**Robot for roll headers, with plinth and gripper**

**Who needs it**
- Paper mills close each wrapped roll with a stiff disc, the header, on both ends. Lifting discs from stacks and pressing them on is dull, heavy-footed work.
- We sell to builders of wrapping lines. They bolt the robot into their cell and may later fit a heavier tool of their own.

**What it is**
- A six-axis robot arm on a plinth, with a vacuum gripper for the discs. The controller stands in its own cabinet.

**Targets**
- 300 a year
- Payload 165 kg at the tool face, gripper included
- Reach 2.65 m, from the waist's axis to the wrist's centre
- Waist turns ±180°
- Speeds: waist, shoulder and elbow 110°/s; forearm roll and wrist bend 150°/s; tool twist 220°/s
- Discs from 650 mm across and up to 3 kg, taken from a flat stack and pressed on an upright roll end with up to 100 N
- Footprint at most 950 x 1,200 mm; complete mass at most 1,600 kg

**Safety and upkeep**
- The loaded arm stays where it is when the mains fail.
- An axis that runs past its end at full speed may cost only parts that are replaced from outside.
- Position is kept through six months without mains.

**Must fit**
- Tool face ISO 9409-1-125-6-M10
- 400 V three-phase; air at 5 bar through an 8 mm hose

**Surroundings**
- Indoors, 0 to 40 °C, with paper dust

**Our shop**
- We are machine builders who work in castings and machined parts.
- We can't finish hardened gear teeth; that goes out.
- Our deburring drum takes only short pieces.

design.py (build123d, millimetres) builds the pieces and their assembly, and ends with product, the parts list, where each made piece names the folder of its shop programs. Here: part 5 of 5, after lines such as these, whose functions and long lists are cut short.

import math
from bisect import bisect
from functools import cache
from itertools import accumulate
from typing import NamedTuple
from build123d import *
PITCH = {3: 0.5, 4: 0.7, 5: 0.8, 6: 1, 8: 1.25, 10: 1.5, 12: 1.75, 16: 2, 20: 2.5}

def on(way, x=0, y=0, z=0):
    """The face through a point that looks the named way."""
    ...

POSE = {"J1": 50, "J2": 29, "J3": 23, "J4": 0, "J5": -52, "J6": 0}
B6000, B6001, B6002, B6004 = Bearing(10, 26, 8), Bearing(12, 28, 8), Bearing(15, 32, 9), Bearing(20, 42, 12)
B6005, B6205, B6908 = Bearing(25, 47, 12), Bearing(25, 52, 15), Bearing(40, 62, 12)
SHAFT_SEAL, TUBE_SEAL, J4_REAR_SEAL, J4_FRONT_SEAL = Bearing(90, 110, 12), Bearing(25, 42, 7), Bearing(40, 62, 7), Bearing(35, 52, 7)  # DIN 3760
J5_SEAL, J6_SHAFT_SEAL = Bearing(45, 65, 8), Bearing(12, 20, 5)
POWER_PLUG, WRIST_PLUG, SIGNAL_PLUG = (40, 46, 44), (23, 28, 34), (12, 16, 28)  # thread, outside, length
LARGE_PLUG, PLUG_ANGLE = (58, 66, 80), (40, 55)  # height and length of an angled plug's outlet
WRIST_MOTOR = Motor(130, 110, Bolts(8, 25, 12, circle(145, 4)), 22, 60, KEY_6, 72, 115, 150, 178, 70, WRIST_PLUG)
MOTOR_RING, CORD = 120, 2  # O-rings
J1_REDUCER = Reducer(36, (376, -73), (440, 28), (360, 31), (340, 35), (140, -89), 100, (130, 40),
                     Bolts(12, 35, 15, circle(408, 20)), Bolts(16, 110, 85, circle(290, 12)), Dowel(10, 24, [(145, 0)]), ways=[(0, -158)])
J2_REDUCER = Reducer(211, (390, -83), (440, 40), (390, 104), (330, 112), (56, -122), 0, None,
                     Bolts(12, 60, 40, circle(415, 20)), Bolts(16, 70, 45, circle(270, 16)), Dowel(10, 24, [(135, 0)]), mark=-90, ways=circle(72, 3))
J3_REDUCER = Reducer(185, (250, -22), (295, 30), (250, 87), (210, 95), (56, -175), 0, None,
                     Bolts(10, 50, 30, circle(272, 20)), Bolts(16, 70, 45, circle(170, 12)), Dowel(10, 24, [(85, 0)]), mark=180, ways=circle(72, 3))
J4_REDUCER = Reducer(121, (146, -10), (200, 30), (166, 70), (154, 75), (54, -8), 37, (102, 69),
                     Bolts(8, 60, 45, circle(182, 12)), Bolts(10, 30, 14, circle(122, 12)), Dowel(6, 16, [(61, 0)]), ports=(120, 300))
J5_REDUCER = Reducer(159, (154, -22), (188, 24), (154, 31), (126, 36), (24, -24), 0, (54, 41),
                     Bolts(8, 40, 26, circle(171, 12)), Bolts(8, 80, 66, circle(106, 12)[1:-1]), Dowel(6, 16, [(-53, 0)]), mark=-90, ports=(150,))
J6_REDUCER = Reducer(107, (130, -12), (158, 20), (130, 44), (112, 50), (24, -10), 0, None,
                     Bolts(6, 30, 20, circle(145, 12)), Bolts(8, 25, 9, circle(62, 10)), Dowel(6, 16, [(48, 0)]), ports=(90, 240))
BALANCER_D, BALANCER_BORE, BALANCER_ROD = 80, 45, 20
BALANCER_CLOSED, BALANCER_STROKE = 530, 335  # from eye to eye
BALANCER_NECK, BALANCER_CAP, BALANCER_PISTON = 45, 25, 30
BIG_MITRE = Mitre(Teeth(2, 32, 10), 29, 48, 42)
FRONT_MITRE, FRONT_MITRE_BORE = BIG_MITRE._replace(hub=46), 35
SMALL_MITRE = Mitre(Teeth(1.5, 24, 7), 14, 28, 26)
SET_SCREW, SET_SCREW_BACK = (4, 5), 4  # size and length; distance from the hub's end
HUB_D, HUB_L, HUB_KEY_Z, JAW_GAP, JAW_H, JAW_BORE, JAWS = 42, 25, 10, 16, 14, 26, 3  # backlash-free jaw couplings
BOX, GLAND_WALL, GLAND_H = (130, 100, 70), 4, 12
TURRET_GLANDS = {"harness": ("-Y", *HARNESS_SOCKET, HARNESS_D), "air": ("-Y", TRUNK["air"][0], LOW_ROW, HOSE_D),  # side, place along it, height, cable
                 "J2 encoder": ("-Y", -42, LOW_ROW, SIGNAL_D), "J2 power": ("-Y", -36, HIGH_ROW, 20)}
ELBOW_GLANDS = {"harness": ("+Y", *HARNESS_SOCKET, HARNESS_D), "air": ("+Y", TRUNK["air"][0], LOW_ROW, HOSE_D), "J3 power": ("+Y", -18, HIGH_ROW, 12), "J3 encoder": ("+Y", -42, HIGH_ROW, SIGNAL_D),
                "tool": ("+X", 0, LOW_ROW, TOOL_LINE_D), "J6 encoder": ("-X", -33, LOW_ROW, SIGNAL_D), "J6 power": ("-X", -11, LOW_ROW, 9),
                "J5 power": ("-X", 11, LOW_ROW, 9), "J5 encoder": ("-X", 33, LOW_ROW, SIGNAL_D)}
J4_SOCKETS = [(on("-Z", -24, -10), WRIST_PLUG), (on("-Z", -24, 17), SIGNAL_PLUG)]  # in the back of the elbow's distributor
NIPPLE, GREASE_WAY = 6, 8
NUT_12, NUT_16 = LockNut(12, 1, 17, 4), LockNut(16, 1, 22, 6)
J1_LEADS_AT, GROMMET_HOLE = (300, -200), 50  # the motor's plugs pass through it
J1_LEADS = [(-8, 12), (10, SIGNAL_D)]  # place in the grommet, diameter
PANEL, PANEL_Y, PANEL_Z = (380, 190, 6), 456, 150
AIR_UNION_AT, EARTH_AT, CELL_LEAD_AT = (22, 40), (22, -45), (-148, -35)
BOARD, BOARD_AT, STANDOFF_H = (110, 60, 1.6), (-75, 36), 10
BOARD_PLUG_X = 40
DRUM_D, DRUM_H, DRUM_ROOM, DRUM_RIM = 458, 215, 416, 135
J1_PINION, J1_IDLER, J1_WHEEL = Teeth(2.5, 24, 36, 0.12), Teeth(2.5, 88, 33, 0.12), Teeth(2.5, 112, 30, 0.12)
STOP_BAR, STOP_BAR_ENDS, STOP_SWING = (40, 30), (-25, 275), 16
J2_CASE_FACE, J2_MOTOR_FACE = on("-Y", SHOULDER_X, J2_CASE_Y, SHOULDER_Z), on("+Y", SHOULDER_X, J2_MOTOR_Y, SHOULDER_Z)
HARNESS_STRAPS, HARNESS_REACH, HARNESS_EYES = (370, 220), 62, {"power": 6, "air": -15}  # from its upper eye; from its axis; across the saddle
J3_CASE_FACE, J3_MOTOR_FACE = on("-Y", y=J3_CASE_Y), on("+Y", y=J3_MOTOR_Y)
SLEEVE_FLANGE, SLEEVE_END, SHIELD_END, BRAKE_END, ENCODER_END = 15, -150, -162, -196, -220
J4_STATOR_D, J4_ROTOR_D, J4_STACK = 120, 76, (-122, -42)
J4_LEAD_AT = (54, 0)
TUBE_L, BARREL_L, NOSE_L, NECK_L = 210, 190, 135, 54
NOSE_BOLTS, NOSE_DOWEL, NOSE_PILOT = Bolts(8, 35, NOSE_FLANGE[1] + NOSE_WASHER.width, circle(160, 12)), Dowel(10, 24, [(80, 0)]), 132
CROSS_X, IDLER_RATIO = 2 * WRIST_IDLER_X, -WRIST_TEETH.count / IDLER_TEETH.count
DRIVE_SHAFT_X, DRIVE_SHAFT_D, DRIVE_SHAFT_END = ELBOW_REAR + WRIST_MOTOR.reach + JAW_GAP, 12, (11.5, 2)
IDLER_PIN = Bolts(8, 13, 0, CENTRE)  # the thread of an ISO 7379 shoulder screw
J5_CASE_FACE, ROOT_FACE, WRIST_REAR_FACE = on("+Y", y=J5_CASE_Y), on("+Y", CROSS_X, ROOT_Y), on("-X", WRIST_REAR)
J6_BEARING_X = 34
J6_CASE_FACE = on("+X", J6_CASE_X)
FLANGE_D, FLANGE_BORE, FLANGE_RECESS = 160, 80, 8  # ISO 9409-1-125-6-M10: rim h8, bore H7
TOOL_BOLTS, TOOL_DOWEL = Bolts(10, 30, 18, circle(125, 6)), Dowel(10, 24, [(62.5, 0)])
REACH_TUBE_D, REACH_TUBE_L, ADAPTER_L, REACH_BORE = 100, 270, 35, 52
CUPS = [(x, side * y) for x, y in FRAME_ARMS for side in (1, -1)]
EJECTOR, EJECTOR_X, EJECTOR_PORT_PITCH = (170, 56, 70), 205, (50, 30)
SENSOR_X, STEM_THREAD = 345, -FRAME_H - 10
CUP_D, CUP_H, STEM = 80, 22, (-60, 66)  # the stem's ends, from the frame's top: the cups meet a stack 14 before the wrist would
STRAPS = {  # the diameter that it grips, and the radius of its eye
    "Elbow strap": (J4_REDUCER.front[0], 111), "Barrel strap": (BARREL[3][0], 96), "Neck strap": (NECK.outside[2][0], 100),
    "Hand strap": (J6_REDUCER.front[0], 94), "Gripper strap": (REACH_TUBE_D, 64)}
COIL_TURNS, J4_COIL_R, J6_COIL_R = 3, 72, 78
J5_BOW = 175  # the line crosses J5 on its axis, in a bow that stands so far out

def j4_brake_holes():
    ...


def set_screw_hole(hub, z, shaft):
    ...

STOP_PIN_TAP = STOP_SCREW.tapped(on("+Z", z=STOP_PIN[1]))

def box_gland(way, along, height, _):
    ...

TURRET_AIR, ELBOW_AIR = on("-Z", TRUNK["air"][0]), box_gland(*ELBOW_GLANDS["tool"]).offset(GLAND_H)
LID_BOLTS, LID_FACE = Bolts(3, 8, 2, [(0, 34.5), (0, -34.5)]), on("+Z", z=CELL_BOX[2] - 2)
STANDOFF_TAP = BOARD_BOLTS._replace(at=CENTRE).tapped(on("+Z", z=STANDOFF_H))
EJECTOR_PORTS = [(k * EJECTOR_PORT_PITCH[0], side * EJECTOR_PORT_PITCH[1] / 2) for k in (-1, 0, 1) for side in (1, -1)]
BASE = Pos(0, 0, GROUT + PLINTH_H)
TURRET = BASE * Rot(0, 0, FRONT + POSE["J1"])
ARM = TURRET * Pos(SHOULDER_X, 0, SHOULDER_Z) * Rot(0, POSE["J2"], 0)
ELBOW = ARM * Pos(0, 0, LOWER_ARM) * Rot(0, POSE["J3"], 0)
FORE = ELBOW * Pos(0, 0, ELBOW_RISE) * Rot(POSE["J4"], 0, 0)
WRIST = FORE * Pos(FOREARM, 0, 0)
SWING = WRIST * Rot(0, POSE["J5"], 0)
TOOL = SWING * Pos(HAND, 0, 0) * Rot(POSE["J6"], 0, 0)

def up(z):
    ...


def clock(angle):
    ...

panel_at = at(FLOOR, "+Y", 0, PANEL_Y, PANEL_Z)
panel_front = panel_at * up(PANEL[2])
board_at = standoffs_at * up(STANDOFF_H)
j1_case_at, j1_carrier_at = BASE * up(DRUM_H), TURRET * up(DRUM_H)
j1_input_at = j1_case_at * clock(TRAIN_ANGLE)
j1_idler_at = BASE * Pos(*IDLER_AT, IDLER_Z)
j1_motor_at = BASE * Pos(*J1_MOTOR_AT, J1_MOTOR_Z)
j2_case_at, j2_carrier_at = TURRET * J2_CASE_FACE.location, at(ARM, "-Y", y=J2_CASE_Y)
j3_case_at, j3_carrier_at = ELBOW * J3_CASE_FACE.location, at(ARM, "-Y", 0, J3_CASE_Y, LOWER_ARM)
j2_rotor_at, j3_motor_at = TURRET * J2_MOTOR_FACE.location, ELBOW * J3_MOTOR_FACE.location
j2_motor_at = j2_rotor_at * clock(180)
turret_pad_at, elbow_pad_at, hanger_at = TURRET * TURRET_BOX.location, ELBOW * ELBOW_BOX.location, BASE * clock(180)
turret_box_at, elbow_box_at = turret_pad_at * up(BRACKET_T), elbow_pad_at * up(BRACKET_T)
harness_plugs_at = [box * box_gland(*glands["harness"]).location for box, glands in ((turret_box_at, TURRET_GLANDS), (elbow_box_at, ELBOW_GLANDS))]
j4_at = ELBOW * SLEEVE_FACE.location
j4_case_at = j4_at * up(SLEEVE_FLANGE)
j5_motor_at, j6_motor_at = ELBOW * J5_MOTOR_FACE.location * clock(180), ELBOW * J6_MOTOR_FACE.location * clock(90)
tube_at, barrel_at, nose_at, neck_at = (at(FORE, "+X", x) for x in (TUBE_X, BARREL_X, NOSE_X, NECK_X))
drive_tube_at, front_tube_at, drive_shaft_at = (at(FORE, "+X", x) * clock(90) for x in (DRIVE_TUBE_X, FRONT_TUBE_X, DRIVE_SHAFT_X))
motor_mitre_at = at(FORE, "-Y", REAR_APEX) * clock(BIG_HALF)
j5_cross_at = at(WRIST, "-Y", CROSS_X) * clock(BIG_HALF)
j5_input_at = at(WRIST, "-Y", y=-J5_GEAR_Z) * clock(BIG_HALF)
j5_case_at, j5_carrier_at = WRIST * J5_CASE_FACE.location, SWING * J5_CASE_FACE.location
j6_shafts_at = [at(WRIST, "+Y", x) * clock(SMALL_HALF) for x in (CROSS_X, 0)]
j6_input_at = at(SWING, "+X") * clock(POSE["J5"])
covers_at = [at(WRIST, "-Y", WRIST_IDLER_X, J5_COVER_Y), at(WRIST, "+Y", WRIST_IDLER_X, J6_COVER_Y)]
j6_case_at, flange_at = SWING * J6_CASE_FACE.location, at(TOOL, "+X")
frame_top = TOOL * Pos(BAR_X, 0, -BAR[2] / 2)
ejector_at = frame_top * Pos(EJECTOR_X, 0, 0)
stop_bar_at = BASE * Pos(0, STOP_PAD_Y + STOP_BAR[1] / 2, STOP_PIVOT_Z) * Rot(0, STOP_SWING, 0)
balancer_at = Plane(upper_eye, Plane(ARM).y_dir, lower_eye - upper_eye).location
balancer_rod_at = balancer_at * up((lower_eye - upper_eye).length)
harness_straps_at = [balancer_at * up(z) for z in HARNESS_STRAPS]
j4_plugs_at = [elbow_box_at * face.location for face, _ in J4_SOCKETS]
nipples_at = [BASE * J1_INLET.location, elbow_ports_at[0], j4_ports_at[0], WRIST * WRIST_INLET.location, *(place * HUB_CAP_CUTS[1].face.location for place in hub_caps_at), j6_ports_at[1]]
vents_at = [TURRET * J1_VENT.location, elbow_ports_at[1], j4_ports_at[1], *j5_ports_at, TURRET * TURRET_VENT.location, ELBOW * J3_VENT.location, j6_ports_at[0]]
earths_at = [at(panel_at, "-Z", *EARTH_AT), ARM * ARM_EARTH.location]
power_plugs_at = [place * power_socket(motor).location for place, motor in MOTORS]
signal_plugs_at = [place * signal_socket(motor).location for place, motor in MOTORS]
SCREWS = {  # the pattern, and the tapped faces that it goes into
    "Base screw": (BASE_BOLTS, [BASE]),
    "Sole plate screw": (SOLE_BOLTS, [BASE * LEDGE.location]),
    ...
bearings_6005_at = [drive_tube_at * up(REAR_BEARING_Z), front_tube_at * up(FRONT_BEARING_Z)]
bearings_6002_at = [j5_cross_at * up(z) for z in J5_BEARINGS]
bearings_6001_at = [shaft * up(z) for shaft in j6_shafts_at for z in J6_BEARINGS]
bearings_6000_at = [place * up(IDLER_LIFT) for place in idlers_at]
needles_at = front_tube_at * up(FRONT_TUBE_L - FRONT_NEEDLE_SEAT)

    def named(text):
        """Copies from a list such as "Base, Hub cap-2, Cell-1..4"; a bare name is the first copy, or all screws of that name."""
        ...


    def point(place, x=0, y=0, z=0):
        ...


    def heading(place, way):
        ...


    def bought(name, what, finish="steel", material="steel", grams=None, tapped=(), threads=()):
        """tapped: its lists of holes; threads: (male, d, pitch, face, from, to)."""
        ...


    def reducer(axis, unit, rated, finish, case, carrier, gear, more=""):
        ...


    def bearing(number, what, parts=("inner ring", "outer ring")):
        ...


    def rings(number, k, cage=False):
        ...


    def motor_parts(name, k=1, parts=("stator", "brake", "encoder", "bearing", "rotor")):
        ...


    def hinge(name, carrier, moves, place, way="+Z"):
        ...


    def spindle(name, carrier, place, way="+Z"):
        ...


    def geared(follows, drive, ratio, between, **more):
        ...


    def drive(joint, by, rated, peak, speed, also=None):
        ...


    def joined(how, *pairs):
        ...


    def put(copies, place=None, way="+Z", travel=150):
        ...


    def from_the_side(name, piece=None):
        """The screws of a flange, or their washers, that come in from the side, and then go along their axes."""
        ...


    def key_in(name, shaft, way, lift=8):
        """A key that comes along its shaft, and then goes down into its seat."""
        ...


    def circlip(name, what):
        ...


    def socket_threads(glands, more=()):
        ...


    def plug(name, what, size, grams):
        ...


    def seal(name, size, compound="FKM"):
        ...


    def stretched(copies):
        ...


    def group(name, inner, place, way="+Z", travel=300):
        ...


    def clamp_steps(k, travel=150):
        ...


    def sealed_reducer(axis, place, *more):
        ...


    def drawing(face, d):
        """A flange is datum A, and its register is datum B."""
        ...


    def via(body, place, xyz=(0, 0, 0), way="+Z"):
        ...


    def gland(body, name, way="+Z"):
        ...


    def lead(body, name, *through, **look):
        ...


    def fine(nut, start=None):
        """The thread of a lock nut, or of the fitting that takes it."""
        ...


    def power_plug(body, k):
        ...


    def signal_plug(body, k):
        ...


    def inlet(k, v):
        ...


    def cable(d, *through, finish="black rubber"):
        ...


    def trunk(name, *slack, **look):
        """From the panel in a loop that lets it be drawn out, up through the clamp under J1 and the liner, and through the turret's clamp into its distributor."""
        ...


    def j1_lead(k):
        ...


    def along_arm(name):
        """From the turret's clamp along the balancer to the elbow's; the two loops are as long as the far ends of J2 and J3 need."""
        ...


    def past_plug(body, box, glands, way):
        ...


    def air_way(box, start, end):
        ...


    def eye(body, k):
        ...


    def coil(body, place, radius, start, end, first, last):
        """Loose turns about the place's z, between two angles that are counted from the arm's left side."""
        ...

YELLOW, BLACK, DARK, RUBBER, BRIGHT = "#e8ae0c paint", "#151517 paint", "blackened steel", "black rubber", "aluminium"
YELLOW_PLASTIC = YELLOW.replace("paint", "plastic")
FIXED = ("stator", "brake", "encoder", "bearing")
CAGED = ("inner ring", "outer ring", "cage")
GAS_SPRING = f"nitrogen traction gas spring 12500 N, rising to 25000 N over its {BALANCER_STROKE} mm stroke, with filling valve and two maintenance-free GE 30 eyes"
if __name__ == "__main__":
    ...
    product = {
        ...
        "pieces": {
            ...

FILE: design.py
            **reducer("J5", J5_REDUCER, 925, YELLOW, 3900, 5200, 200), **reducer("J6", J6_REDUCER, 465, YELLOW, 2500, 3650, 150),
            **bought("Balancer cylinder", GAS_SPRING, YELLOW, grams=8500), **bought("Balancer rod", GAS_SPRING, "chrome", grams=1900),
            **bought("J4 motor stator", "frameless servo motor kit 120 mm, 400 V 2.5 kW 10 N m", "copper", grams=3900),
            **bought("J4 motor rotor", "frameless servo motor kit 120 mm, 400 V 2.5 kW 10 N m", grams=1700),
            **bought("J4 brake", "spring-applied hollow brake 24 V 12 N m", DARK, grams=1200, tapped=j4_brake_holes()),
            **bought("J4 brake disc", "spring-applied hollow brake 24 V 12 N m", grams=250),
            **bought("J4 encoder", "hollow absolute encoder 5 V, 35 mm bore", "black plastic", "aluminium", 150),
            **bought("J4 encoder disc", "hollow absolute encoder 5 V, 35 mm bore", grams=70),
            # The ball bearings have C3 play, which allows for their N7 seats; the 6004 is tight on a solid shaft as well, and has C4
            **bearing(6205, "ball bearing 6205 C3, 25 x 52 x 15"), **bearing(6005, "ball bearing 6005 C3, 25 x 47 x 12"),
            **bearing(6004, "ball bearing 6004 C4, 20 x 42 x 12"), **bearing(6002, "ball bearing 6002 C3, 15 x 32 x 9"),
            **bearing(6908, "sealed ball bearing 6908 C3, 40 x 62 x 12"), **bearing(6001, "ball bearing 6001 C3, 12 x 28 x 8", CAGED), **bearing(6000, "ball bearing 6000 C3, 10 x 26 x 8", CAGED),
            **bearing(5901, "needle and angular-contact ball bearing NKIB 5901, 12 x 24 x 17.5, locating both ways"),
            **bought("Needle bearing cup", "sealed needle bearing HK1214-2RS, 12 x 16 x 14"), **bought("Needle bearing cage", "sealed needle bearing HK1214-2RS, 12 x 16 x 14"),
            **bought("Tube needle bearing", "sealed needle bearing HK2516-2RS, 25 x 32 x 16"), **bought("Steady needle bearing", "sealed needle bearing HK1214-2RS, 12 x 16 x 14"),
            # Zerol teeth thrust only away from the apex; they are drawn straight
            **{k: v for name, gear, d in (("Motor", BIG_MITRE, WRIST_MOTOR.shaft), ("Tube", BIG_MITRE, B6005.bore), ("Front", FRONT_MITRE, FRONT_MITRE_BORE),
                                          ("Cross", BIG_MITRE, B6002.bore), ("Small", SMALL_MITRE, DRIVE_SHAFT_D))
               for k, v in bought(f"{name} mitre gear", f"hardened and ground Zerol mitre bevel gear, module {gear.teeth.module}, {gear.teeth.count} teeth, keyed bore {d}", DARK,
                                  tapped=[set_screw_hole(gear.hub, gear.back - SET_SCREW_BACK, d)]).items()},
            **{k: v for name, d in (("Motor", WRIST_MOTOR.shaft), ("Shaft", DRIVE_SHAFT_D), ("Tube", B6005.bore))
               for k, v in bought(f"{name} coupling hub", f"hub of a backlash-free jaw coupling {HUB_D} mm, keyed bore {d}", BRIGHT, "aluminium", tapped=[set_screw_hole(HUB_D, -HUB_KEY_Z, d)]).items()},
            **bought("Coupling spider", f"spider of a backlash-free jaw coupling {HUB_D} mm, urethane 64 D, 21 N m (42 peak), 2 mm of end float", "green rubber", "TPU"),
            **bought("Key", "parallel key DIN 6885 A 5 x 5 x 14"), **bought("Small key", "parallel key DIN 6885 B 4 x 4 x 14"), **bought("Motor key", "parallel key DIN 6885 A 6 x 6 x 16"),
            **bought("Dowel", "hardened diamond locating pin 10 x 24"), **bought("Small dowel", "hardened diamond locating pin 6 x 16"), **bought("Set screw", "ISO4026 M4x5", DARK),
            **bought("Shoulder screw", "shoulder screw ISO 7379 10 x 12, M8", DARK, threads=[(True, IDLER_PIN.size, PITCH[IDLER_PIN.size], Plane.XY, 0, -IDLER_PIN.length)]),
            **bought("Earth washer", "ISO7089 M6"), **bought("Axle washer", "shaft end washer 10.5 x 32 x 4"), **bought("Pinion washer", "shaft end washer 10.5 x 45 x 4"),
            **bought("End washer", "wide washer 5.3 x 20 x 1.5"), **bought("Idler washer", "spacer washer 10 x 14 x 4"), **bought("Shaft washer", "wide washer 4.3 x 16 x 1.5"),
            **bought("Nose washer", "hardened washer 8.4 x 16 x 2, 300 HV"), **bought("Clamp washer", "wide washer ISO 7093 5.3 x 15 x 1.2"),
            **bought("J5 shim", "shim washer 15 x 20 x 1"), **bought("J6 shim", "shim washer 12 x 17 x 1"),
            **bought("Tube shim", "shim washer DIN 988 25 x 35 x 1"), **bought("Motor shim", "shim washer DIN 988 22 x 30 x 1"), **bought("Front shim", "shim washer DIN 988 35 x 45 x 1"),
            **circlip("Circlip", "light shaft snap ring SW 25 x 1.2"), **circlip("Tube circlip", "light bore snap ring SB 24 x 1.2"), **circlip("Shaft circlip", "DIN 471 12 x 1"),
            **circlip("Balancer circlip", "DIN 471 30 x 1.5"), **circlip("Liner circlip", "DIN 471 78 x 2.5"), **circlip("Idler circlip", "DIN 472 26 x 1.2"), **circlip("Partition circlip", "DIN 472 47 x 1.75"),
            **bought("Mitre washer", "shaft end washer 8.4 x 30 x 3"), **bought("Thick washer", "hardened thick washer DIN 7349 10.5 x 25 x 4"),
            **bought("Locating pin", "hardened dowel pin ISO 8734 10 m6 x 24"), **bought("Stop bar pin", "hardened dowel pin ISO 8735 20 m6 x 60, tapped M10", tapped=[STOP_PIN_TAP]),
            **bought("Drain plug", "ISO4026 M10x10", DARK),
            **seal("Shaft seal", SHAFT_SEAL, "NBR"), **seal("Tube seal", TUBE_SEAL), **seal("J4 rear seal", J4_REAR_SEAL), **seal("J4 front seal", J4_FRONT_SEAL),
            **seal("J5 seal", J5_SEAL, "NBR"), **seal("J6 shaft seal", J6_SHAFT_SEAL),
            **bought("Motor O-ring", f"ORING {MOTOR_RING}x{CORD}", RUBBER, "rubber NBR"),
            **bought("Sealing cap", "gearbox sealing cap 65 x 8", RUBBER, "rubber NBR"), **bought("Grommet", "slit cable grommet for a 50 mm hole, for made-up leads of 12 and 7 mm", RUBBER, "rubber NBR"),
            **bought("Grease nipple", "grease nipple DIN 71412 A M6", "zinc steel", threads=[(True, NIPPLE, PITCH[NIPPLE], Plane.XY, 0, -5.5)]),
            **bought("Grease vent", "grease relief vent M6, 0.3 bar", "brass", "brass", threads=[(True, NIPPLE, PITCH[NIPPLE], Plane.XY, 0, -5.5)]),
            **bought("Lock nut", "thin lock nut M16 x 1", "chrome", threads=[fine(NUT_16)]), **bought("Sensor nut", "thin lock nut M12 x 1", "chrome", threads=[fine(NUT_12)]),
            **bought("Lead bush", "push-in cable grommet 3 x 7", RUBBER, "rubber NBR"),
            **{k: v for name, (d, _) in STRAPS.items() for k, v in bought(name, f"dress-pack band clip {d} mm with cable saddle", YELLOW_PLASTIC, "nylon PA6").items()},
            **bought("Harness strap", f"dress-pack band clip {BALANCER_D} mm with a saddle for cable and hose", YELLOW_PLASTIC, "nylon PA6"),
            **bought("Floor anchor", "bonded floor anchor M20 with nut and washer", DARK),
            **bought("Power inlet", "heavy-duty connector 24 B, keyed bulkhead housing, 690 V: modules of 100 A for J2, 40 A for J1 and J3, 16 A for wrist and brakes", "grey paint", "aluminium", 380),
            **bought("Signal inlet", "heavy-duty connector 24 B, keyed bulkhead housing with six shielded signal modules, 50 V 5 A", "grey paint", "aluminium", 330),
            **bought("Air union", "push-in bulkhead union 8 mm, M16 x 1", "chrome", "brass", threads=[fine(NUT_16, -16)]),
            **bought("Battery box", "holder for 4 D cells with contacts and lid", "black plastic", "ABS", tapped=[LID_BOLTS.tapped(LID_FACE)]),
            **bought("Battery lid", "lid of the D cell holder", "black plastic", "ABS"), **bought("Cell", "alkaline D cell LR20 1.5 V", "copper", grams=140),
            **bought("Standoff", "hexagon spacer M3 x 10, male and female", "brass", "brass", tapped=[STANDOFF_TAP], threads=[(True, 3, PITCH[3], Plane.XY, 0, -PANEL[2])]),
            **bought("Turret distributor", "harness distributor box with a keyed socket, two glands and an 8 mm air feed-through, 690 V 100 A", YELLOW, "aluminium", 1100,
                     threads=socket_threads(TURRET_GLANDS)),
            **bought("Elbow distributor", "harness distributor box with three keyed sockets, seven glands and an 8 mm air feed-through, 690 V 40 A", YELLOW, "aluminium", 1100,
                     threads=socket_threads(ELBOW_GLANDS, J4_SOCKETS)),
            **plug("Power plug", "keyed M40 motor power and brake plug 630 V 70 A", POWER_PLUG, 250),
            **plug("Shoulder power plug", "keyed M58 motor power and brake plug 630 V 150 A", LARGE_PLUG, 550),
            **plug("Harness plug", "keyed M58 hybrid plug, 630 V: 40 A and 16 A power contacts, shielded signal contacts", LARGE_PLUG, 550),
            **plug("Wrist power plug", "keyed M23 motor power and brake plug 630 V 30 A", WRIST_PLUG, 90),
            **plug("J4 power plug", "keyed M23 angled motor power and brake plug 630 V 30 A", WRIST_PLUG, 130),
            **plug("Encoder plug", "keyed M12 encoder plug, 8 poles", SIGNAL_PLUG, 25),
            **bought("Vacuum ejector", "multi-stage vacuum ejector with 24 V valve, vacuum switch and six ports", BRIGHT, "aluminium", 900),
            **bought("Stack height sensor", "ultrasonic distance sensor M12 x 1, 24 V", "chrome", grams=40, threads=[fine(NUT_12, -30)]),
            **bought("Cup stem", "level compensator M16 x 1, 10 mm stroke, with hose fitting", "chrome", grams=110,
                     threads=[fine(NUT_16, STEM_THREAD), (True, 10, PITCH[10], Plane.XY, STEM[0], STEM[0] - 8)]),
            **bought("Suction cup", f"flat suction cup {CUP_D} mm with M10 insert", "light grey rubber", "silicone", 45, threads=[(False, 10, PITCH[10], Plane.XY, 0, -9)]),
            **{name: {"bought": f"ISO4762 M{bolts.size}x{bolts.length}", "finish": DARK} for name, (bolts, _) in SCREWS.items()},
        },
        "bodies": {name: named(copies) for name, copies in {
            "frame": "Plinth",
            "J1 stop": "J1 stop bar",
            "turret": f"Turret, J1 reducer carrier, J1 carrier screw, Dowel-1, Shaft seal, J2 reducer case, J2 O-ring, J2 case screw, {motor_parts('Shoulder motor', 1, FIXED)}, "
                      "Turret bracket, Harness clamp-3..6, Clamp washer-3..6, Clamp screw-3..6, Harness plug-1, Balancer pin-1, Balancer circlip-1, "
                      "Motor O-ring-2, Shoulder power plug, Encoder plug-2, Large motor screw-5..8, J2 stop buffer-1..2, Buffer screw-1..4, Grease vent-1, Grease vent-5, Turret distributor, Distributor screw-1..4",
            "lower arm": "Lower arm, J2 reducer carrier, J3 reducer carrier, J2 carrier screw, J3 carrier screw, Dowel-2..3, Hub cap-1..2, Hub cap screw, Grease nipple-5..6, "
                         "Port cover-1..2, Port cover screw, Balancer pin-2, Balancer circlip-2, Earth washer-2, Earth screw-2",
            "balancer": "Balancer cylinder, Harness strap-1..2",
            "balancer rod": "Balancer rod",
            "elbow": f"Elbow housing, J3 reducer case, J3 O-ring, J3 case screw, {motor_parts('Large motor', 2, FIXED)}, Large motor screw-9..12, J3 stop buffer-1..2, Buffer screw-5..8, "
                     f"{motor_parts('Wrist motor', 1, FIXED[:3])}, {motor_parts('Wrist motor', 2, FIXED)}, Wrist motor screw, Motor O-ring-3..5, Encoder plug-3..6, "
                     "Elbow bracket, Harness clamp-7..8, Clamp washer-7..8, Clamp screw-7..8, Harness plug-2, Shaft guard, Partition circlip, "
                     "Power plug-2, Wrist power plug-1..2, J4 power plug, Elbow strap, Grease nipple-2..3, Grease vent-2..3, Grease vent-6, "
                     "Elbow distributor, Distributor screw-5..8, Bearing 6005 outer ring-1, Tube seal-1, J4 rear seal, J4 motor sleeve, J4 end shield, End shield screw, J4 motor stator, J4 brake, "
                     "Brake screw, J4 encoder, Encoder screw, Bearing 6908 outer ring-1..2, J4 reducer case, J4 O-ring, J4 case screw",
            "forearm": "Forearm tube, J4 reducer carrier, Forearm tube screw, Forearm barrel, Nose screw, Forearm nose, Wrist neck, Neck screw, Small dowel-1..2, Dowel-5..6, Bearing 6005 outer ring-2, "
                       "Barrel screw, Thick washer-1..18, Bearing retainer, Retainer screw, Tube needle bearing, Tube seal-2, J4 front seal, Nose washer-1..12, Dowel-9, Seal sleeve, "
                       "Wrist body, Wrist cheek, Cheek screw, Wrist cover-1..2, Wrist cover screw, Sealing cap-1..2, Grease nipple-4, Grease vent-4, Bearing 6002 outer ring-1..2, "
                       "Bearing 6001 outer ring-1..4, Bearing 6001 cage-2..4, Shoulder screw-1..2, Idler washer-1..2, Bearing 6000 inner ring-1..2, Bearing 6000 cage-1, "
                       "Bearing 6908 inner ring-3, J5 reducer case, J5 O-ring, J5 case screw, Barrel strap, Neck strap",
            "hand": "Swing housing, J5 reducer carrier, J5 carrier screw, Small dowel-3, Grease vent-7, Grease nipple-7, J5 seal, Bearing 6908 outer ring-3, Bearing 6004 outer ring, "
                    "J6 reducer case, J6 O-ring, J6 case screw, Hand strap",
            "tool": "Tool flange, J6 reducer carrier, Flange screw, Small dowel-4, Dowel-4, Gripper tube, Tool screw, Gripper adapter, Gripper bar, Bar screw, Gripper frame, Frame screw, "
                    "Gripper rail-1..2, Rail screw, Vacuum ejector, Ejector screw, Stack height sensor, Cup stem-1..6, Suction cup-1..6, Lock nut-1..6, Sensor nut, Gripper strap",
            "J1 input": "J1 reducer input, J1 centre gear, Centre gear screw",
            "J1 idler": "J1 idler gear, Bearing 6205 outer ring-1..2",
            "J1 rotor": "Large motor rotor-1, J1 pinion, Pinion washer, Thread lock screw-2",
            "J2 rotor": "Shoulder motor rotor, J2 reducer input",
            "J3 rotor": "Large motor rotor-2, J3 reducer input",
            "J4 rotor": "J4 rotor shaft, J4 motor rotor, J4 brake disc, J4 encoder disc, Bearing 6908 inner ring-1..2, Key-1..2, J4 reducer input",
            "J5 input": "J5 reducer input, J5 input gear, End washer-2, Small thread lock screw-2",
            "J5 idler": "Wrist idler gear-1, Bearing 6000 outer ring-1, Idler circlip-1",
            "J5 cross shaft": "J5 gear shaft, Cross mitre gear, Key-4, J5 shim, J5 spacer, Bearing 6002 inner ring-1..2, End washer-1, Small thread lock screw-1",
            "J5 tube": "J5 drive tube, J5 front tube, Tube mitre gear, Front mitre gear, Key-3, Small key-7..9, Set screw-4..5, Set screw-9..10, Bearing 6005 inner ring-1..2, Circlip-1..3, "
                       "Tube spacer, Tube shim, Front shim, Tube coupling hub-1..2, Coupling spider-2, Needle bearing cup, Steady needle bearing-1..2, Bearing 5901 outer ring, Tube circlip, J6 shaft seal",
            "J5 motor bearing": "Wrist motor bearing-1",
            "J5 rotor": "Wrist motor rotor-1, Motor mitre gear, Set screw-6, Motor key-1, Motor spacer, Motor shim, Mitre washer, Mitre thread lock screw",
            "J6 input": "J6 input shaft, J6 reducer input, Small mitre gear-4, Small key-5..6, Set screw-3, Bearing 6004 inner ring, J6 shim-3",
            "J6 centre shaft": "J6 gear shaft-2, Small mitre gear-3, Small key-4, Set screw-2, J6 shim-2, J6 spacer-2, Bearing 6001 inner ring-3..4",
            "J6 idler cage": "Bearing 6000 cage-2",
            "J6 idler": "Wrist idler gear-2, Bearing 6000 outer ring-2, Idler circlip-2",
            "J6 cross cage": "Bearing 6001 cage-1",
            "J6 cross shaft": "J6 gear shaft-1, Small mitre gear-2, Small key-3, Set screw-1, J6 shim-1, J6 spacer-1, Bearing 6001 inner ring-1..2",
            "J6 needle cage": "Needle bearing cage",
            "J6 rotor": "J6 drive shaft, Wrist motor rotor-2, Motor key-2, Motor coupling hub, Shaft coupling hub, Coupling spider-1, Small mitre gear-1, Small key-1..2, Set screw-7..8, "
                        "Bearing 5901 inner ring, Shaft circlip, Shaft spacer, J6 shim-4, Shaft washer, Shaft thread lock screw",
        }.items()},

        # Keys are tight in their P9 seats, but are drawn at their nominal sizes
        "joins": [
            *joined("press", ("Lead bush", "Connector panel"), ("Grommet", "Plinth"), ("Shaft seal, Balancer pin-1", "Turret"), ("Balancer pin-2", "Lower arm"), ("Bearing 6205 outer ring-1..2", "J1 idler gear"),
                    ("Bearing 6000 outer ring-1", "Wrist idler gear-1"), ("Bearing 6000 outer ring-2", "Wrist idler gear-2"),
                    ("Bearing 6908 inner ring-1..2, Key-1..2", "J4 rotor shaft"), ("Bearing 6908 outer ring-1", "J4 motor sleeve"), ("Bearing 6908 outer ring-2", "J4 end shield"),
                    ("Bearing 6005 outer ring-1, Tube seal-1", "Elbow housing"), ("Tube needle bearing, J4 front seal", "Forearm tube"), ("Bearing 6005 outer ring-2, Tube seal-2", "Wrist neck"),
                    ("J4 rear seal", "J4 motor sleeve"), ("Locating pin-1", "Plinth"), ("Locating pin-2, Stop bar pin", "Base"),
                    ("Steady needle bearing-1..2, Small key-7..8", "J5 drive tube"), ("Small key-1..2", "J6 drive shaft"),
                    ("Needle bearing cup, J6 shaft seal, Bearing 5901 outer ring, Key-3, Small key-9", "J5 front tube"),
                    ("Motor coupling hub, Shaft coupling hub", "Coupling spider-1"), ("Tube coupling hub-1..2", "Coupling spider-2"),
                    ("Bearing 6002 outer ring-1..2", "Wrist body"), ("Bearing 6001 outer ring-1..4", "Wrist cheek"), ("Bearing 6908 outer ring-3, Bearing 6004 outer ring, J5 seal", "Swing housing"),
                    ("Key-4", "J5 gear shaft"), ("Small key-3", "J6 gear shaft-1"), ("Small key-4", "J6 gear shaft-2"), ("Small key-5..6, Bearing 6004 inner ring", "J6 input shaft"),
                    ("Motor key-1", "Wrist motor rotor-1"), ("Motor key-2", "Wrist motor rotor-2"), ("Sealing cap-1", "Wrist cover-1"), ("Sealing cap-2", "Wrist cover-2")),
            *joined("glue", ("J4 motor stator", "J4 motor sleeve"), ("J4 motor rotor, J4 encoder disc", "J4 rotor shaft"),
                    *zip(named("Small mitre gear-1..4"), ("J6 drive shaft", "J6 gear shaft-1", "J6 gear shaft-2", "J6 input shaft")),
                    *zip(named("Dowel-1..9"), ("J1 reducer carrier", "J2 reducer carrier", "J3 reducer carrier", "Tool flange", "Forearm nose", "Wrist neck", "Plinth", "Base", "Forearm nose")),
                    *zip(named("Small dowel-1..4"), ("J4 reducer carrier", "Forearm tube", "J5 reducer carrier", "J6 reducer carrier")),
                    ("Bearing 6005 inner ring-1", "J5 drive tube"), ("Bearing 6005 inner ring-2", "J5 front tube"), ("Shaft guard", "Elbow housing"),
                    ("Bearing 6908 inner ring-3, Seal sleeve", "Wrist cheek")),  # retaining compound
            *joined("clamp", *zip(STRAPS, ("J4 reducer case", "Forearm barrel", "Wrist neck", "J6 reducer case", "Gripper tube")), ("Harness strap-1..2", "Balancer cylinder")),
        ],
        # The wrist's gears pass J4 and J5, so four shafts turn with two axes at once, and a couple names only one. Each of these shafts has two hinges
        # on one line, by way of a cage of its own bearing, and each hinge takes one axis's share. A real cage only rolls along and drives nothing
        # The J6 centre shaft runs in the cheek, on the line of J5; its turn is counted from the hand
        "joints": [
            hinge("J1", "frame", "turret", j1_case_at),
            hinge("J2", "turret", "lower arm", j2_case_at, "-Z"),
            hinge("J3", "lower arm", "elbow", j3_case_at, "-Z"),
            hinge("J4", "elbow", "forearm", j4_case_at),
            hinge("J5", "forearm", "hand", WRIST, "+Y"),
            hinge("J6", "hand", "tool", j6_case_at),
            hinge("J1 stop", "frame", "J1 stop", stop_bar_at, "+Y") | {"range": [-2 * STOP_SWING, 0]},
            spindle("balancer", "lower arm", balancer_at, "+X"), spindle("balancer rod", "balancer", balancer_at * up(BALANCER_CLOSED - BALANCER_NECK)) | {"type": "slide"},
            spindle("J1 input", "frame", j1_input_at), spindle("J1 idler", "frame", j1_idler_at), spindle("J1 rotor", "frame", j1_motor_at),
            spindle("J2 rotor", "turret", j2_motor_at), spindle("J3 rotor", "elbow", j3_motor_at), spindle("J4 rotor", "elbow", j4_at),
            spindle("J5 input", "forearm", j5_input_at), spindle("J5 idler", "forearm", bearings_6000_at[0]), spindle("J5 cross shaft", "forearm", bearings_6002_at[0]),
            spindle("J5 tube", "forearm", bearings_6005_at[1]), spindle("J5 motor bearing", "elbow", j5_motor_at), spindle("J5 rotor", "J5 motor bearing", j5_motor_at),
            spindle("J6 input", "hand", j6_input_at * up(J6_BEARING_X)), spindle("J6 centre shaft", "hand", bearings_6001_at[2]),
            spindle("J6 idler cage", "forearm", bearings_6000_at[1]), spindle("J6 idler", "J6 idler cage", bearings_6000_at[1]),
            spindle("J6 cross cage", "forearm", bearings_6001_at[0]), spindle("J6 cross shaft", "J6 cross cage", bearings_6001_at[0]),
            spindle("J6 needle cage", "forearm", needles_at), spindle("J6 rotor", "J6 needle cage", needles_at),
        ],
        "stops": [{"joint": "J1 stop", "at": angle, "between": named("J1 stop bar, Base")} for angle in (-2 * STOP_SWING, 0)],
        "loops": [{"between": ["balancer rod", "turret"], "at": point(balancer_rod_at), "axis": heading(balancer_rod_at, "+X")}],
        "followers": [{"joint": "J1 stop", "between": named("J1 stop bar, Turret"), "pushed": True}],
        "couples": [
            geared("J1 input", "J1", -J1_REDUCER.ratio, "J1 reducer input, J1 reducer carrier", unit=True),
            geared("J1 idler", "J1 input", -J1_WHEEL.count / J1_IDLER.count, "J1 idler gear, J1 centre gear"),
            geared("J1 rotor", "J1 idler", -J1_IDLER.count / J1_PINION.count, "J1 pinion, J1 idler gear"),
            geared("J2 rotor", "J2", J2_REDUCER.ratio, "J2 reducer input, J2 reducer carrier", unit=True),
            geared("J3 rotor", "J3", -J3_REDUCER.ratio, "J3 reducer input, J3 reducer carrier", unit=True),
            geared("J4 rotor", "J4", J4_REDUCER.ratio, "J4 reducer input, J4 reducer carrier", unit=True),
            geared("J5 input", "J5", -J5_REDUCER.ratio, "J5 reducer input, J5 reducer carrier", unit=True),
            geared("J5 idler", "J5 input", IDLER_RATIO, "Wrist idler gear-1, J5 input gear"),
            geared("J5 cross shaft", "J5 idler", 1 / IDLER_RATIO, "J5 gear shaft, Wrist idler gear-1"),
            geared("J5 tube", "J5 cross shaft", 1, "Front mitre gear, Cross mitre gear"),
            geared("J5 motor bearing", "J4", -1, "Motor mitre gear, Tube mitre gear-1"),
            geared("J5 rotor", "J5 tube", -1, "Motor mitre gear, Tube mitre gear-1"),
            geared("J6 input", "J6", J6_REDUCER.ratio, "J6 reducer input, J6 reducer carrier", unit=True),
            geared("J6 centre shaft", "J6 input", -1, "Small mitre gear-3, Small mitre gear-4"),
            geared("J6 idler cage", "J5", IDLER_RATIO, "Wrist idler gear-2, J6 gear shaft-2"),
            geared("J6 idler", "J6 centre shaft", IDLER_RATIO, "Wrist idler gear-2, J6 gear shaft-2"),
            geared("J6 cross cage", "J6 idler cage", 1 / IDLER_RATIO, "J6 gear shaft-1, Wrist idler gear-2"),
            geared("J6 cross shaft", "J6 idler", 1 / IDLER_RATIO, "J6 gear shaft-1, Wrist idler gear-2"),
            geared("J6 needle cage", "J6 cross cage", 1, "Small mitre gear-1, Small mitre gear-2"),
            geared("J6 rotor", "J6 cross shaft", 1, "Small mitre gear-1, Small mitre gear-2"),
        ],
        # Rated torques are the reducers'. Each motor gives at least that, at 0.8 through its reducer and 0.98 through each pair of gears.
        # The peak of J2 is what the main bearing of J1 allows; the controller counts the balancer's pull toward it.
        # The balancer takes most of the arm's weight off J2; the ratings are those of motor and reducer alone.
        "drives": [
            drive("J1", "Large motor stator-1, Large motor rotor-1", 3100, 7800, 110),
            drive("J2", "Shoulder motor stator, Shoulder motor rotor", 9000, 17500, 110),
            drive("J3", "Large motor stator-2, Large motor rotor-2", 3700, 9300, 110),
            drive("J4", "J4 motor stator, J4 motor rotor", 940, 1960, 150),
            drive("J5", "Wrist motor stator-1, Wrist motor rotor-1", 925, 1400, 150, "J4"),
            drive("J6", "Wrist motor stator-2, Wrist motor rotor-2", 465, 800, 220, "J4"),  # it turns with J5 as well
        ],
        # The gripper counts toward the payload, and its cups are sized for header discs of up to 3 kg.
        "tools": [{"on": "Tool flange-1", "at": point(TOOL), "payload_kg": 165}],
        # Supply, all from the controller's cabinet, which holds the breakers and fuses, and whose two-channel stop circuit cuts the first two rails:
        #   motors    400 V three-phase from the six-axis amplifier; power inlet
        #             J1, J3 and J4 are wound for 1.6 N m an ampere, and the faster J2, J5 and J6 for 1.2: the back-EMF at full speed is 280 to 330 V
        #             J1, J3 19 A (40 A peak) on 2.5 mm2 and 40 A contacts; J2 46 A (87 A peak) on 10 mm2 and 100 A contacts; J4 to J6 7 A (13 A peak) on 1 mm2 and 16 A contacts
        #   brakes    24 V, 1 A each, from the amplifier's brake outputs, in each motor's power lead; power inlet
        #   encoders  5 V, 0.3 A each, with their serial lines; signal inlet
        #   backup    6 V, under 1 mA, from four D cells through the backup board into the signal harness; the cells are changed with the controller on
        #   tool      24 V, 0.5 A: one output for the ejector's valve, inputs for vacuum switch and stack height sensor; signal inlet
        #   air       5 bar; air union, a hose to the turret's distributor, a hose beside the harness to the elbow's, and the tool line to the ejector
        # J1 has its own leads from the inlets. J2 is fed from the turret's distributor, J3 to J6 and the tool from the elbow's.
        # The trunk and the arm's cable are sleeved bundles of thin torsion cables, for 360 degrees a metre; J1 twists the trunk by 280 between its clamps.
        # The trunk's contact modules pass down the liner, and clip into the inlets.
        "cables": [
            trunk("power", inlet(0, 20), via("frame", BASE, (170, -74, -215), (0, -1, -0.25)), via("frame", BASE, (86, -158, -252), (-1, 0, -0.25))),
            trunk("signal", inlet(1, 20), via("frame", BASE, (0, 105, -255), (-1, -0.5, -0.3)), via("frame", BASE, (-130, -74, -270), "-Y"), via("frame", BASE, (-75, -130, -274), "+X")),
            trunk("air", via("frame", panel_front, (*AIR_UNION_AT, -16), "-Z"), via("frame", BASE, (110, -60, -200), "-Y"), via("frame", BASE, (66, -114, -250), (-1, 0, -0.5)), finish="blue plastic"),
            cable(J1_LEADS[0][1], inlet(0, -10), via("frame", BASE, (J1_LEADS_AT[0] - 20, -90, -150), "-Y"), *j1_lead(0),
                  via("frame", power_plugs_at[0], (-90, -20, 110), "+X"), power_plug("frame", 0)),  # J1 power
            cable(J1_LEADS[1][1], inlet(1, -10), via("frame", BASE, (J1_LEADS_AT[0] - 40, -100, -130), "-Y"), *j1_lead(1),
                  via("frame", signal_plugs_at[0], (-90, -50, 110), "+X"), signal_plug("frame", 0)),  # J1 encoder
            cable(4, inlet(0, -34), via("frame", panel_at, (76, -52, -50), "-X"), via("frame", panel_at, (EARTH_AT[0] + 6, EARTH_AT[1], -3), (-1, 0, 0.4)), finish="green plastic"),  # earth
            cable(3, via("frame", panel_front, (*CELL_LEAD_AT, 0), "-Z"), via("frame", panel_at, (CELL_LEAD_AT[0], 0, -45), "+Y"), via("frame", board_at, (-BOARD_PLUG_X, 0, BOARD[2]), "-Z"), finish="red plastic"),  # cells
            cable(5, inlet(1, 36), via("frame", panel_at, (20, 20, -62), "-X"), via("frame", board_at, (BOARD_PLUG_X, 0, BOARD[2]), "-Z")),  # backup
            lead("turret", "J2 power", via("turret", TURRET, (56, 240, 590), (0, 0.6, 0.8)), power_plug("turret", 1)),
            lead("turret", "J2 encoder", via("turret", TURRET, (24, 190, 540), (0, 1, 0.3)), via("turret", TURRET, (100, 350, 600), (0.7, 0.4, 0.6)), signal_plug("turret", 1)),
            lead("turret", "harness", *along_arm("power"), gland("elbow", "harness", "-Z")),
            lead("turret", "air", past_plug("turret", turret_box_at, TURRET_GLANDS, "+Z"), *along_arm("air"), past_plug("elbow", elbow_box_at, ELBOW_GLANDS, "-Z"),
                 gland("elbow", "air", "-Z"), finish="black plastic"),
            cable(4, via("balancer", harness_straps_at[1], (HARNESS_REACH - 12, HARNESS_EYES["power"], -4), (0, -0.9, -1)), via("balancer", balancer_at, (-10, -52, 120), (-0.7, 0, -1)),
                  via("lower arm", earths_at[1], (0, 6, 3), (0, -1, -0.6)), finish="green plastic"),  # earth, from the harness
            lead("elbow", "J3 power", via("elbow", ELBOW, (116, 200, 106), (0.4, 0.85, -0.3)), via("elbow", ELBOW, (180, 244, 46), (0.2, 0.2, -1)), power_plug("elbow", 2)),
            lead("elbow", "J3 encoder", via("elbow", ELBOW, (84, 240, 112), (0.2, 1, -0.1)), via("elbow", ELBOW, (130, 325, 44), (0.1, 0.3, -1)), signal_plug("elbow", 2)),
            # J4's leads are long enough to be plugged in outside the window; their slack then lies round the shaft guard, and nothing that turns is open in that room
            cable(7, via("elbow", j4_plugs_at[0], (PLUG_ANGLE[1], 3, PLUG_ANGLE[0]), "+X"), via("elbow", FORE, (184, 40, 45), (0.6, -0.6, 0.5)),
                  via("elbow", j4_at, (J4_LEAD_AT[0] + 0.4, 0, SHIELD_END - 12)), via("elbow", j4_at, (*J4_LEAD_AT, J4_STACK[0]))),  # J4 power
            cable(4, via("elbow", j4_plugs_at[0], (PLUG_ANGLE[1], -4, PLUG_ANGLE[0]), "+X"), via("elbow", j4_at, (-12, -43, BRAKE_END))),  # J4 brake
            cable(5, via("elbow", j4_plugs_at[1], (0, 0, SIGNAL_PLUG[2])), via("elbow", FORE, (136, 32, -22), (1, -0.4, 0)), via("elbow", j4_at, (-21, -21, ENCODER_END))),  # J4 encoder
            lead("elbow", "J5 power", via("elbow", ELBOW, (-150, 113, 170), (-1, 0, -0.3)), via("elbow", ELBOW, (-200, 40, 148), "-Y"),
                 via("elbow", ELBOW, (-195, -70, 148), "-Y"), power_plug("elbow", 3)),
            lead("elbow", "J5 encoder", via("elbow", ELBOW, (-155, 118, 155), (-1, 0, -0.2)), via("elbow", ELBOW, (-212, 40, 148), "-Y"),
                 via("elbow", ELBOW, (-205, -80, 148), "-Y"), signal_plug("elbow", 3)),
            lead("elbow", "J6 power", via("elbow", FORE, (-180, 152, 4), "-X"), power_plug("elbow", 4)),
            lead("elbow", "J6 encoder", via("elbow", FORE, (-255, 105, 26), "-X"), signal_plug("elbow", 4)),
            lead("elbow", "tool", *eye("elbow", 0), via("elbow", tube_at * clock(-78), (105, 0, 34), (-0.15, 0.75, 1)),
                 *coil("forearm", tube_at, J4_COIL_R, 68, TUBE_L - 44, 90, 360 * COIL_TURNS - 90), via("forearm", tube_at * clock(235), (88, 0, TUBE_L - 32), (0.25, 1, 0.5)),
                 *eye("forearm", 1), *eye("forearm", 2), via("forearm", WRIST * Rot(0, POSE["J5"] / 2, 0), (0, J5_BOW, 0), "+X"), *eye("hand", 3), via("hand", flange_at * clock(-60), (93, 0, 26), (0, 1, 0.6)),
                 *coil("tool", flange_at, J6_COIL_R, 56, REACH_TUBE_L - 100, 135, 360 * COIL_TURNS), *eye("tool", 4),
                 via("tool", ejector_at, (-EJECTOR[0] / 2, 0, 58), "+X"), finish=YELLOW_PLASTIC),  # air hose and signal cores in one sheath
            cable(4, via("tool", ejector_at, (EJECTOR[0] / 2 - 10, 0, EJECTOR[2])), via("tool", ejector_at, (110, 0, 100), "+X"), via("tool", frame_top, (SENSOR_X, 0, 52), "-Z")),  # sensor
            *(cable(6, via("tool", ejector_at, (u, v, EJECTOR[2] + 8)), via("tool", frame_top, ((EJECTOR_X + u + x) / 2, (v + y) / 2, 118), (x - EJECTOR_X - u, y - v, 0)),
                    via("tool", frame_top, (x, y, STEM[1]), "-Z"), finish="white plastic") for (u, v), (x, y) in zip(EJECTOR_PORTS, CUPS)),  # vacuum
        ],
        "order": [
            put("Plinth"),
            put("Floor anchor-1..8, Locating pin-1, Dowel-7, Trunk hanger", BASE, travel=250),
            put("Hanger screw", BASE),
            *group("waist", [
                put("Base"),
                put("Idler axle", BASE),
                put("Locating pin-2, Dowel-8", BASE, "-Z"),
                *(put(name, BASE, "+Y") for name in ("Stop bar pin, Drain plug", "J1 stop bar", "Axle washer-2", "Stop bar screw")),
                *group("J1 motor", [put(motor_parts("Large motor")), put("Motor O-ring-1", BASE, "-Z"), put("J1 pinion", BASE, "-Z"), put("Pinion washer", BASE, "-Z"),
                                    put("Thread lock screw-2", BASE, "-Z")], BASE),
                put("Large motor screw-1..4, Grease nipple-1", BASE, travel=320),
                *sealed_reducer("J1", BASE),
                put("J1 case screw, Dowel-1", BASE),
                *group("turret", [put("Turret"), put("Balancer pin-1", j2_case_at), put("Shaft seal", BASE, "-Z"), put("Grease vent-1", vents_at[0])], BASE),
                put("J1 carrier screw", BASE, "-Z", 300),
                put("J1 centre gear", BASE, "-Z"),
                put("Centre gear screw, Axle spacer", BASE, "-Z"),
                *group("idler", [put("J1 idler gear"), put(rings(6205, 2), BASE, "-Z"), put(rings(6205, 1), BASE, "-Z")], BASE, "-Z"),
                put("Axle washer", BASE, "-Z"),
                put("Thread lock screw-1", BASE, "-Z"),
                *(put(name, BASE, "-Z", 300) for name in ("Sole plate", "Sole plate screw")),
                *group("cable tube", [put("Cable tube"), put("Cable liner", BASE, travel=300), put("Liner circlip", BASE, "-Z")], BASE, "-Z", 350),
                put("Cable tube screw", BASE, "-Z", 300),
            ], BASE),
            *from_the_side("Base screw"),
            put("Grommet", BASE, travel=60),
            *clamp_steps(0, 300),
            *group("panel", [
                put("Connector panel"),
                put("Power inlet, Signal inlet, Air union, Battery box", panel_at),
                put("Inlet screw, Battery box screw", panel_at),
                put("Standoff-1..4, Earth washer-1, Lock nut-7, Lead bush", panel_at, "-Z"),
                put("Encoder backup board, Earth screw-1", panel_at, "-Z"),
                put("Board screw", panel_at, "-Z"),
            ], panel_at),
            put("Panel screw", panel_at),

            *sealed_reducer("J2", j2_case_at),
            put("J2 case screw, Dowel-2, J2 stop buffer-1..2", j2_case_at),
            put("Buffer screw-1..4", j2_case_at),
            *group("J2 motor", [put(motor_parts("Shoulder motor")), put("Motor O-ring-2", j2_motor_at, "-Z")], j2_motor_at),
            put("Large motor screw-5..8, Grease vent-5", j2_motor_at, travel=350),
            *group("turret bracket", [put("Turret bracket"), *clamp_steps(1)], turret_pad_at),
            *(put(name, turret_pad_at) for name in ("Turret distributor", "Distributor screw-1..4")),
            # The balancer goes on empty, and is filled when the whole arm stands upright.
            *(put(name, j2_case_at) for name in ("Balancer cylinder, Balancer rod", "Balancer circlip-1")),
            *group("lower arm", [
                put("Lower arm"),
                put("Balancer pin-2, Port cover-1..2", ARM, "+Y"),
                put("Port cover screw, Earth washer-2", ARM, "+Y"),
                put("Earth screw-2", ARM, "+Y"),
            ], j2_case_at),
            put("J2 carrier screw", j2_case_at),
            put("Balancer circlip-2", ARM, "+Y"),

            *group("elbow", [
                put("Elbow housing"),
                *sealed_reducer("J3", j3_case_at),
                put("J3 case screw, Dowel-3, J3 stop buffer-1..2", j3_case_at),
                put("Buffer screw-5..8", j3_case_at),
                *group("J3 motor", [put(motor_parts("Large motor", 2)), put("Motor O-ring-3", j3_motor_at, "-Z")], j3_motor_at),
                put("Large motor screw-9..12, Grease nipple-2, Grease vent-2, Grease vent-6", j3_motor_at, travel=320),
                *(put(name, FORE, "-X", 350) for name in ("Shaft guard", "Tube seal-1")),
                *group("J4 motor", [
                    put("J4 motor sleeve"),
                    put("J4 motor stator", j4_at, "-Z"),
                    *group("J4 rotor", [put("J4 rotor shaft"), put("J4 motor rotor", j4_at, "-Z", 200), put(rings(6908, 1), j4_at), put(rings(6908, 2), j4_at, "-Z"),
                                        put("Key-2", j4_at, "+X")], j4_at, "-Z"),
                    *(put(name, j4_at, "-Z") for name in ("J4 end shield", "End shield screw", "J4 brake, J4 brake disc", "Brake screw", "J4 encoder, J4 encoder disc", "Encoder screw")),
                    put("J4 rear seal", j4_at),
                    put("Key-1", j4_at, "+X"),
                ], j4_at),
                put("Elbow bracket", elbow_pad_at),
                *group("elbow distributor", [put("Elbow distributor"), put("J4 power plug, Encoder plug-6", elbow_box_at, "-Z")], elbow_box_at),
                put("Distributor screw-5..8", elbow_box_at),
                *sealed_reducer("J4", j4_at),
                put("J4 case screw, Small dowel-1", j4_at),
                put("Grease nipple-3", nipples_at[2]), put("Grease vent-3", vents_at[2]),
                *group("forearm tube", [put("Forearm tube"), put("J4 front seal", FORE, "-X"), put("Tube needle bearing, Small dowel-2", FORE, "+X")], FORE, "+X"),
                put("Forearm tube screw", FORE, "+X", 300),
                *group("drive tube", [
                    put("J5 drive tube"),
                    put("Steady needle bearing-1", FORE, "-X"), put("Steady needle bearing-2", FORE, "+X"),
                    *(put(name, FORE, "-X") for name in ("Circlip-2", rings(6005, 1), "Circlip-1")),
                ], FORE, "-X", 900),
                *(put(name, FORE, "-X", 200) for name in ("Partition circlip", "Tube spacer", "Tube shim")),
                put("Small key-7..8", FORE, "-Y"), put("Tube mitre gear", FORE, "-X", 200), put("Tube coupling hub-1", FORE, "+X"), put("Set screw-4, Set screw-9", FORE, "-Y"),
                *(put(name, FORE, "+X", 300) for name in ("Coupling spider-2", "Forearm barrel", "Thick washer-1..10", "Barrel screw")),
                *group("wrist", [
                    put("Wrist body"),
                    *(put(name, WRIST, "+Y", 200) for name in (rings(6002, 2), "J5 spacer", rings(6002, 1))),
                    put("J5 gear shaft", WRIST, "-Y"),
                    put("J5 shim", WRIST, "+Y"),
                    key_in("Key-4", j5_cross_at, "-Z"),
                    *(put(name, WRIST, "+Y") for name in ("Cross mitre gear", "End washer-1", "Small thread lock screw-1")),
                    *sealed_reducer("J5", j5_case_at, put("Grease vent-4", vents_at[3])),
                    put("J5 case screw, Idler washer-1", WRIST, "-Y"),
                    *group("J5 idler", [put("Wrist idler gear-1"), put(rings(6000, 1, True), WRIST, "-Y"), put("Idler circlip-1", WRIST, "-Y")], WRIST, "-Y"),
                    *(put(name, WRIST, "-Y") for name in ("Shoulder screw-1", "J5 input gear", "End washer-2", "Small thread lock screw-2")),
                    put("Small dowel-3", WRIST, "+Y"),
                    *group("hand", [
                        put("Swing housing"),
                        *group("J6 input", [put("J6 input shaft"), put(rings(6004, 1), SWING, "-X"), put("J6 shim-3", SWING, "+X"), put("Small key-5..6", j6_input_at, "+X"),
                                            put("Small mitre gear-4", SWING, "-X"), put("Set screw-3", j6_input_at, "+X")], SWING, "+X"),
                        put(rings(6908, 3), WRIST, "+Y"), put("J5 seal", WRIST, "+Y"),
                        *sealed_reducer("J6", j6_case_at, put("Grease vent-7", vents_at[6]), put("Grease nipple-7", nipples_at[6])),
                        *(put(name, j6_case_at) for name in ("J6 case screw, Small dowel-4", "Tool flange", "Flange screw, Dowel-4")),
                    ], WRIST, "+Y"),
                    put("J5 carrier screw", WRIST, "+Y"),
                    *group("cheek", [
                        put("Wrist cheek"),
                        put("Seal sleeve", WRIST, "-Y"),
                        *(step for k, shaft in enumerate(j6_shafts_at, 1) for step in (
                            put(rings(6001, 2 * k, True), shaft, "-Z"), put(f"J6 spacer-{k}", shaft, "-Z"), put(rings(6001, 2 * k - 1, True), shaft, "-Z"), put(f"J6 gear shaft-{k}", shaft),
                            put(f"J6 shim-{k}", shaft, "-Z"), key_in(f"Small key-{k + 2}", shaft, "-Z", 4), put(f"Small mitre gear-{k + 1}", shaft, "-Z"), put(f"Set screw-{k}", shaft, "+X", 40))),
                        put("Idler washer-2", WRIST, "+Y"),
                        *group("J6 idler", [put("Wrist idler gear-2"), put(rings(6000, 2, True), WRIST, "+Y"), put("Idler circlip-2", WRIST, "+Y")], WRIST, "+Y"),
                        put("Shoulder screw-2", WRIST, "+Y"),
                    ], WRIST, "+Y"),
                    put("Cheek screw", WRIST, "+Y"),
                    *(step for k, cover in enumerate(covers_at, 1) for step in (
                        put(f"Wrist cover-{k}", cover), put(f"Wrist cover screw-{6 * k - 5}..{6 * k}, Sealing cap-{k}", cover))),
                    put("Grease nipple-4", nipples_at[3]),
                    *group("drive shafts", [
                        put("J5 front tube"),
                        *(put(name, FORE, "+X") for name in ("Needle bearing cup, Needle bearing cage", "J6 shaft seal")),
                        *(put(name, FORE, "-X", 400) for name in (rings(6005, 2), "Circlip-3")),
                        *group("neck", [put("Wrist neck"), put("Dowel-6", FORE, "+X"), put("Tube seal-2", FORE, "-X")], FORE, "-X", 400),
                        *(put(name, FORE, "+X") for name in ("Bearing retainer", "Retainer screw", "Front shim")),
                        put("Key-3", FORE, "-Y"), put("Front mitre gear", FORE, "+X"), put("Set screw-5", FORE, "-Y"),
                        *group("J6 shaft", [put("J6 drive shaft"), put("Shaft circlip", FORE, "+X"), put(rings(5901, 1), FORE, "+X")], FORE, "+X", 1300),
                        *(put(name, FORE, "+X") for name in ("Tube circlip", "Shaft spacer", "J6 shim-4", "Small key-2", "Small mitre gear-1", "Shaft washer", "Shaft thread lock screw")),
                    ], FORE, "-X"),
                    *group("nose", [put("Forearm nose"), put("Dowel-5", FORE, "+X"), put("Dowel-9", FORE, "-X")], FORE, "-X", 1200),
                    *(put(name, FORE, "-X", 1200) for name in ("Thick washer-11..18", "Neck screw")),
                    put("Small key-9", FORE, "-Y"), put("Tube coupling hub-2", FORE, "-X", 900), put("Set screw-10", FORE, "-Y"),
                ], FORE, "+X", 1100),
                *from_the_side("Nose screw", "Nose washer"), *from_the_side("Nose screw"),
                key_in("Small key-1", drive_shaft_at, "-Z"),
                put("Shaft coupling hub", FORE, "-X"), put("Set screw-8", FORE, "-Y"), put("Coupling spider-1", FORE, "-X"),
                *group("J6 motor", [put(motor_parts("Wrist motor", 2)), put("Motor O-ring-5", j6_motor_at, "-Z"), put("Motor key-2", FORE, "-Y"), put("Motor coupling hub", FORE, "+X"),
                                    put("Set screw-7", FORE, "-Y")], j6_motor_at),
                put("Wrist motor screw-5..8", j6_motor_at, travel=220),
                *group("J5 motor", [put(motor_parts("Wrist motor", 1)),
                                    *(put(name, j5_motor_at, "-Z") for name in ("Motor O-ring-4", "Motor spacer", "Motor shim")), put("Motor key-1", motor_mitre_at, "+X"),
                                    *(put(name, j5_motor_at, "-Z") for name in ("Motor mitre gear", "Mitre washer", "Mitre thread lock screw")), put("Set screw-6", motor_mitre_at, "+X")], j5_motor_at),
                put("Wrist motor screw-1..4", j5_motor_at, travel=220),
            ], ARM, "+Y"),
            put("J3 carrier screw, Hub cap-1..2", ARM, "-Y"),
            put("Hub cap screw, Grease nipple-5..6", ARM, "-Y"),
            *(put(f"Harness plug-{k}", place, travel=20) for k, place in enumerate(harness_plugs_at, 1)), *clamp_steps(2), *clamp_steps(3),
            *(put(f"{name}, Encoder plug-{k + 1}", power_plugs_at[k], travel=20) for k, name in enumerate(named("Power plug-1, Shoulder power plug, Power plug-2, Wrist power plug-1..2"))),
            *(put(cell, panel_at) for cell in named("Cell-1..4")), put("Battery lid", panel_at), put("Battery lid screw", panel_at),

            *(put(name, TOOL, "+X", 300) for name in ("Gripper tube", "Tool screw", "Gripper adapter", "Gripper bar", "Bar screw")),
            *group("gripper", [
                put("Gripper frame"),
                put("Gripper rail-1..2, Vacuum ejector, Stack height sensor, Cup stem-1..6", TOOL),
                put("Ejector screw", TOOL),
                put("Rail screw, Lock nut-1..6, Sensor nut", TOOL, "-Z"),
                put("Suction cup-1..6", TOOL, "-Z"),
            ], TOOL, "-Z"),
            put("Frame screw", TOOL, "-Z"),
            *map(stretched, [*STRAPS, "Harness strap-1..2"]),
        ],
        "show": [
            {"move": {"J2": 2, "J3": 1, "J5": -3}, "seconds": 0.6},
            {"move": {"J2": -25, "J3": -15, "J5": 40}, "seconds": 0.9},
            {"move": {"J1": -185, "J2": -15, "J3": -10, "J4": 30, "J5": 21, "J6": -116}, "seconds": 2},
            {"move": {"J1": -176, "J2": 0, "J3": -8, "J4": 10, "J5": 8, "J6": -97}, "seconds": 0.8},
            {"move": {"J1": -90, "J2": -35, "J3": -25, "J4": 0, "J5": 60, "J6": 0}, "seconds": 1.2},
            {"move": {"J1": 0, "J2": 0, "J3": 0, "J5": 0}, "seconds": 1.2},
        ],

        "tolerances": {
            "Base": drawing(on("+Z", z=DRUM_H), J1_REDUCER.spigot[0]),
            "Turret": drawing(J2_CASE_FACE, J2_REDUCER.spigot[0]),
            "Elbow housing": drawing(J3_CASE_FACE, J3_REDUCER.spigot[0]),
            "Forearm nose": drawing(on("-Z"), NOSE_PILOT),
            "Wrist body": drawing(J5_CASE_FACE, J5_REDUCER.spigot[0]),
            "Swing housing": drawing(J6_CASE_FACE, J6_REDUCER.spigot[0]),
            "Tool flange": {"general": "ISO 2768-mK", "datums": [[FLANGE_BORE / 2 + 5, 0, 0], [FLANGE_BORE / 2, 0, -3]],
                            "features": [{"at": [FLANGE_BORE / 2, 0, -3], "size": "H7", "ra": 1.6}, {"at": [FLANGE_D / 2, 0, -3], "size": "h8", "ra": 1.6},
                                         {"at": [*TOOL_DOWEL.at[0], -3], "size": "H7", "position": 0.05}]},
        },
        "stands": False,
        "mounted": named("Plinth, Floor anchor-1..8"),
        "spec": {"grams": 1417000, "volts": 400, "watts": 2500, "mates": [["Tool flange-1", "PCD 125"]],
                 # The fittings on the air's way, in their order; the hoses between them are among the cables
                 "flows": [{"of": "air", "bar": 5, "in": point(panel_front, *AIR_UNION_AT, 22), "out": point(panel_front, *AIR_UNION_AT, -14), "bore": 5},
                           air_way(turret_box_at, TURRET_AIR, box_gland(*TURRET_GLANDS["air"]).offset(GLAND_H)),
                           air_way(elbow_box_at, box_gland(*ELBOW_GLANDS["air"]).offset(GLAND_H), ELBOW_AIR),
                           {"of": "air", "in": point(frame_top, *CUPS[0], STEM[0] - 12), "out": point(frame_top, *CUPS[0], STEM[1] - 2), "bore": 3}]},
    }
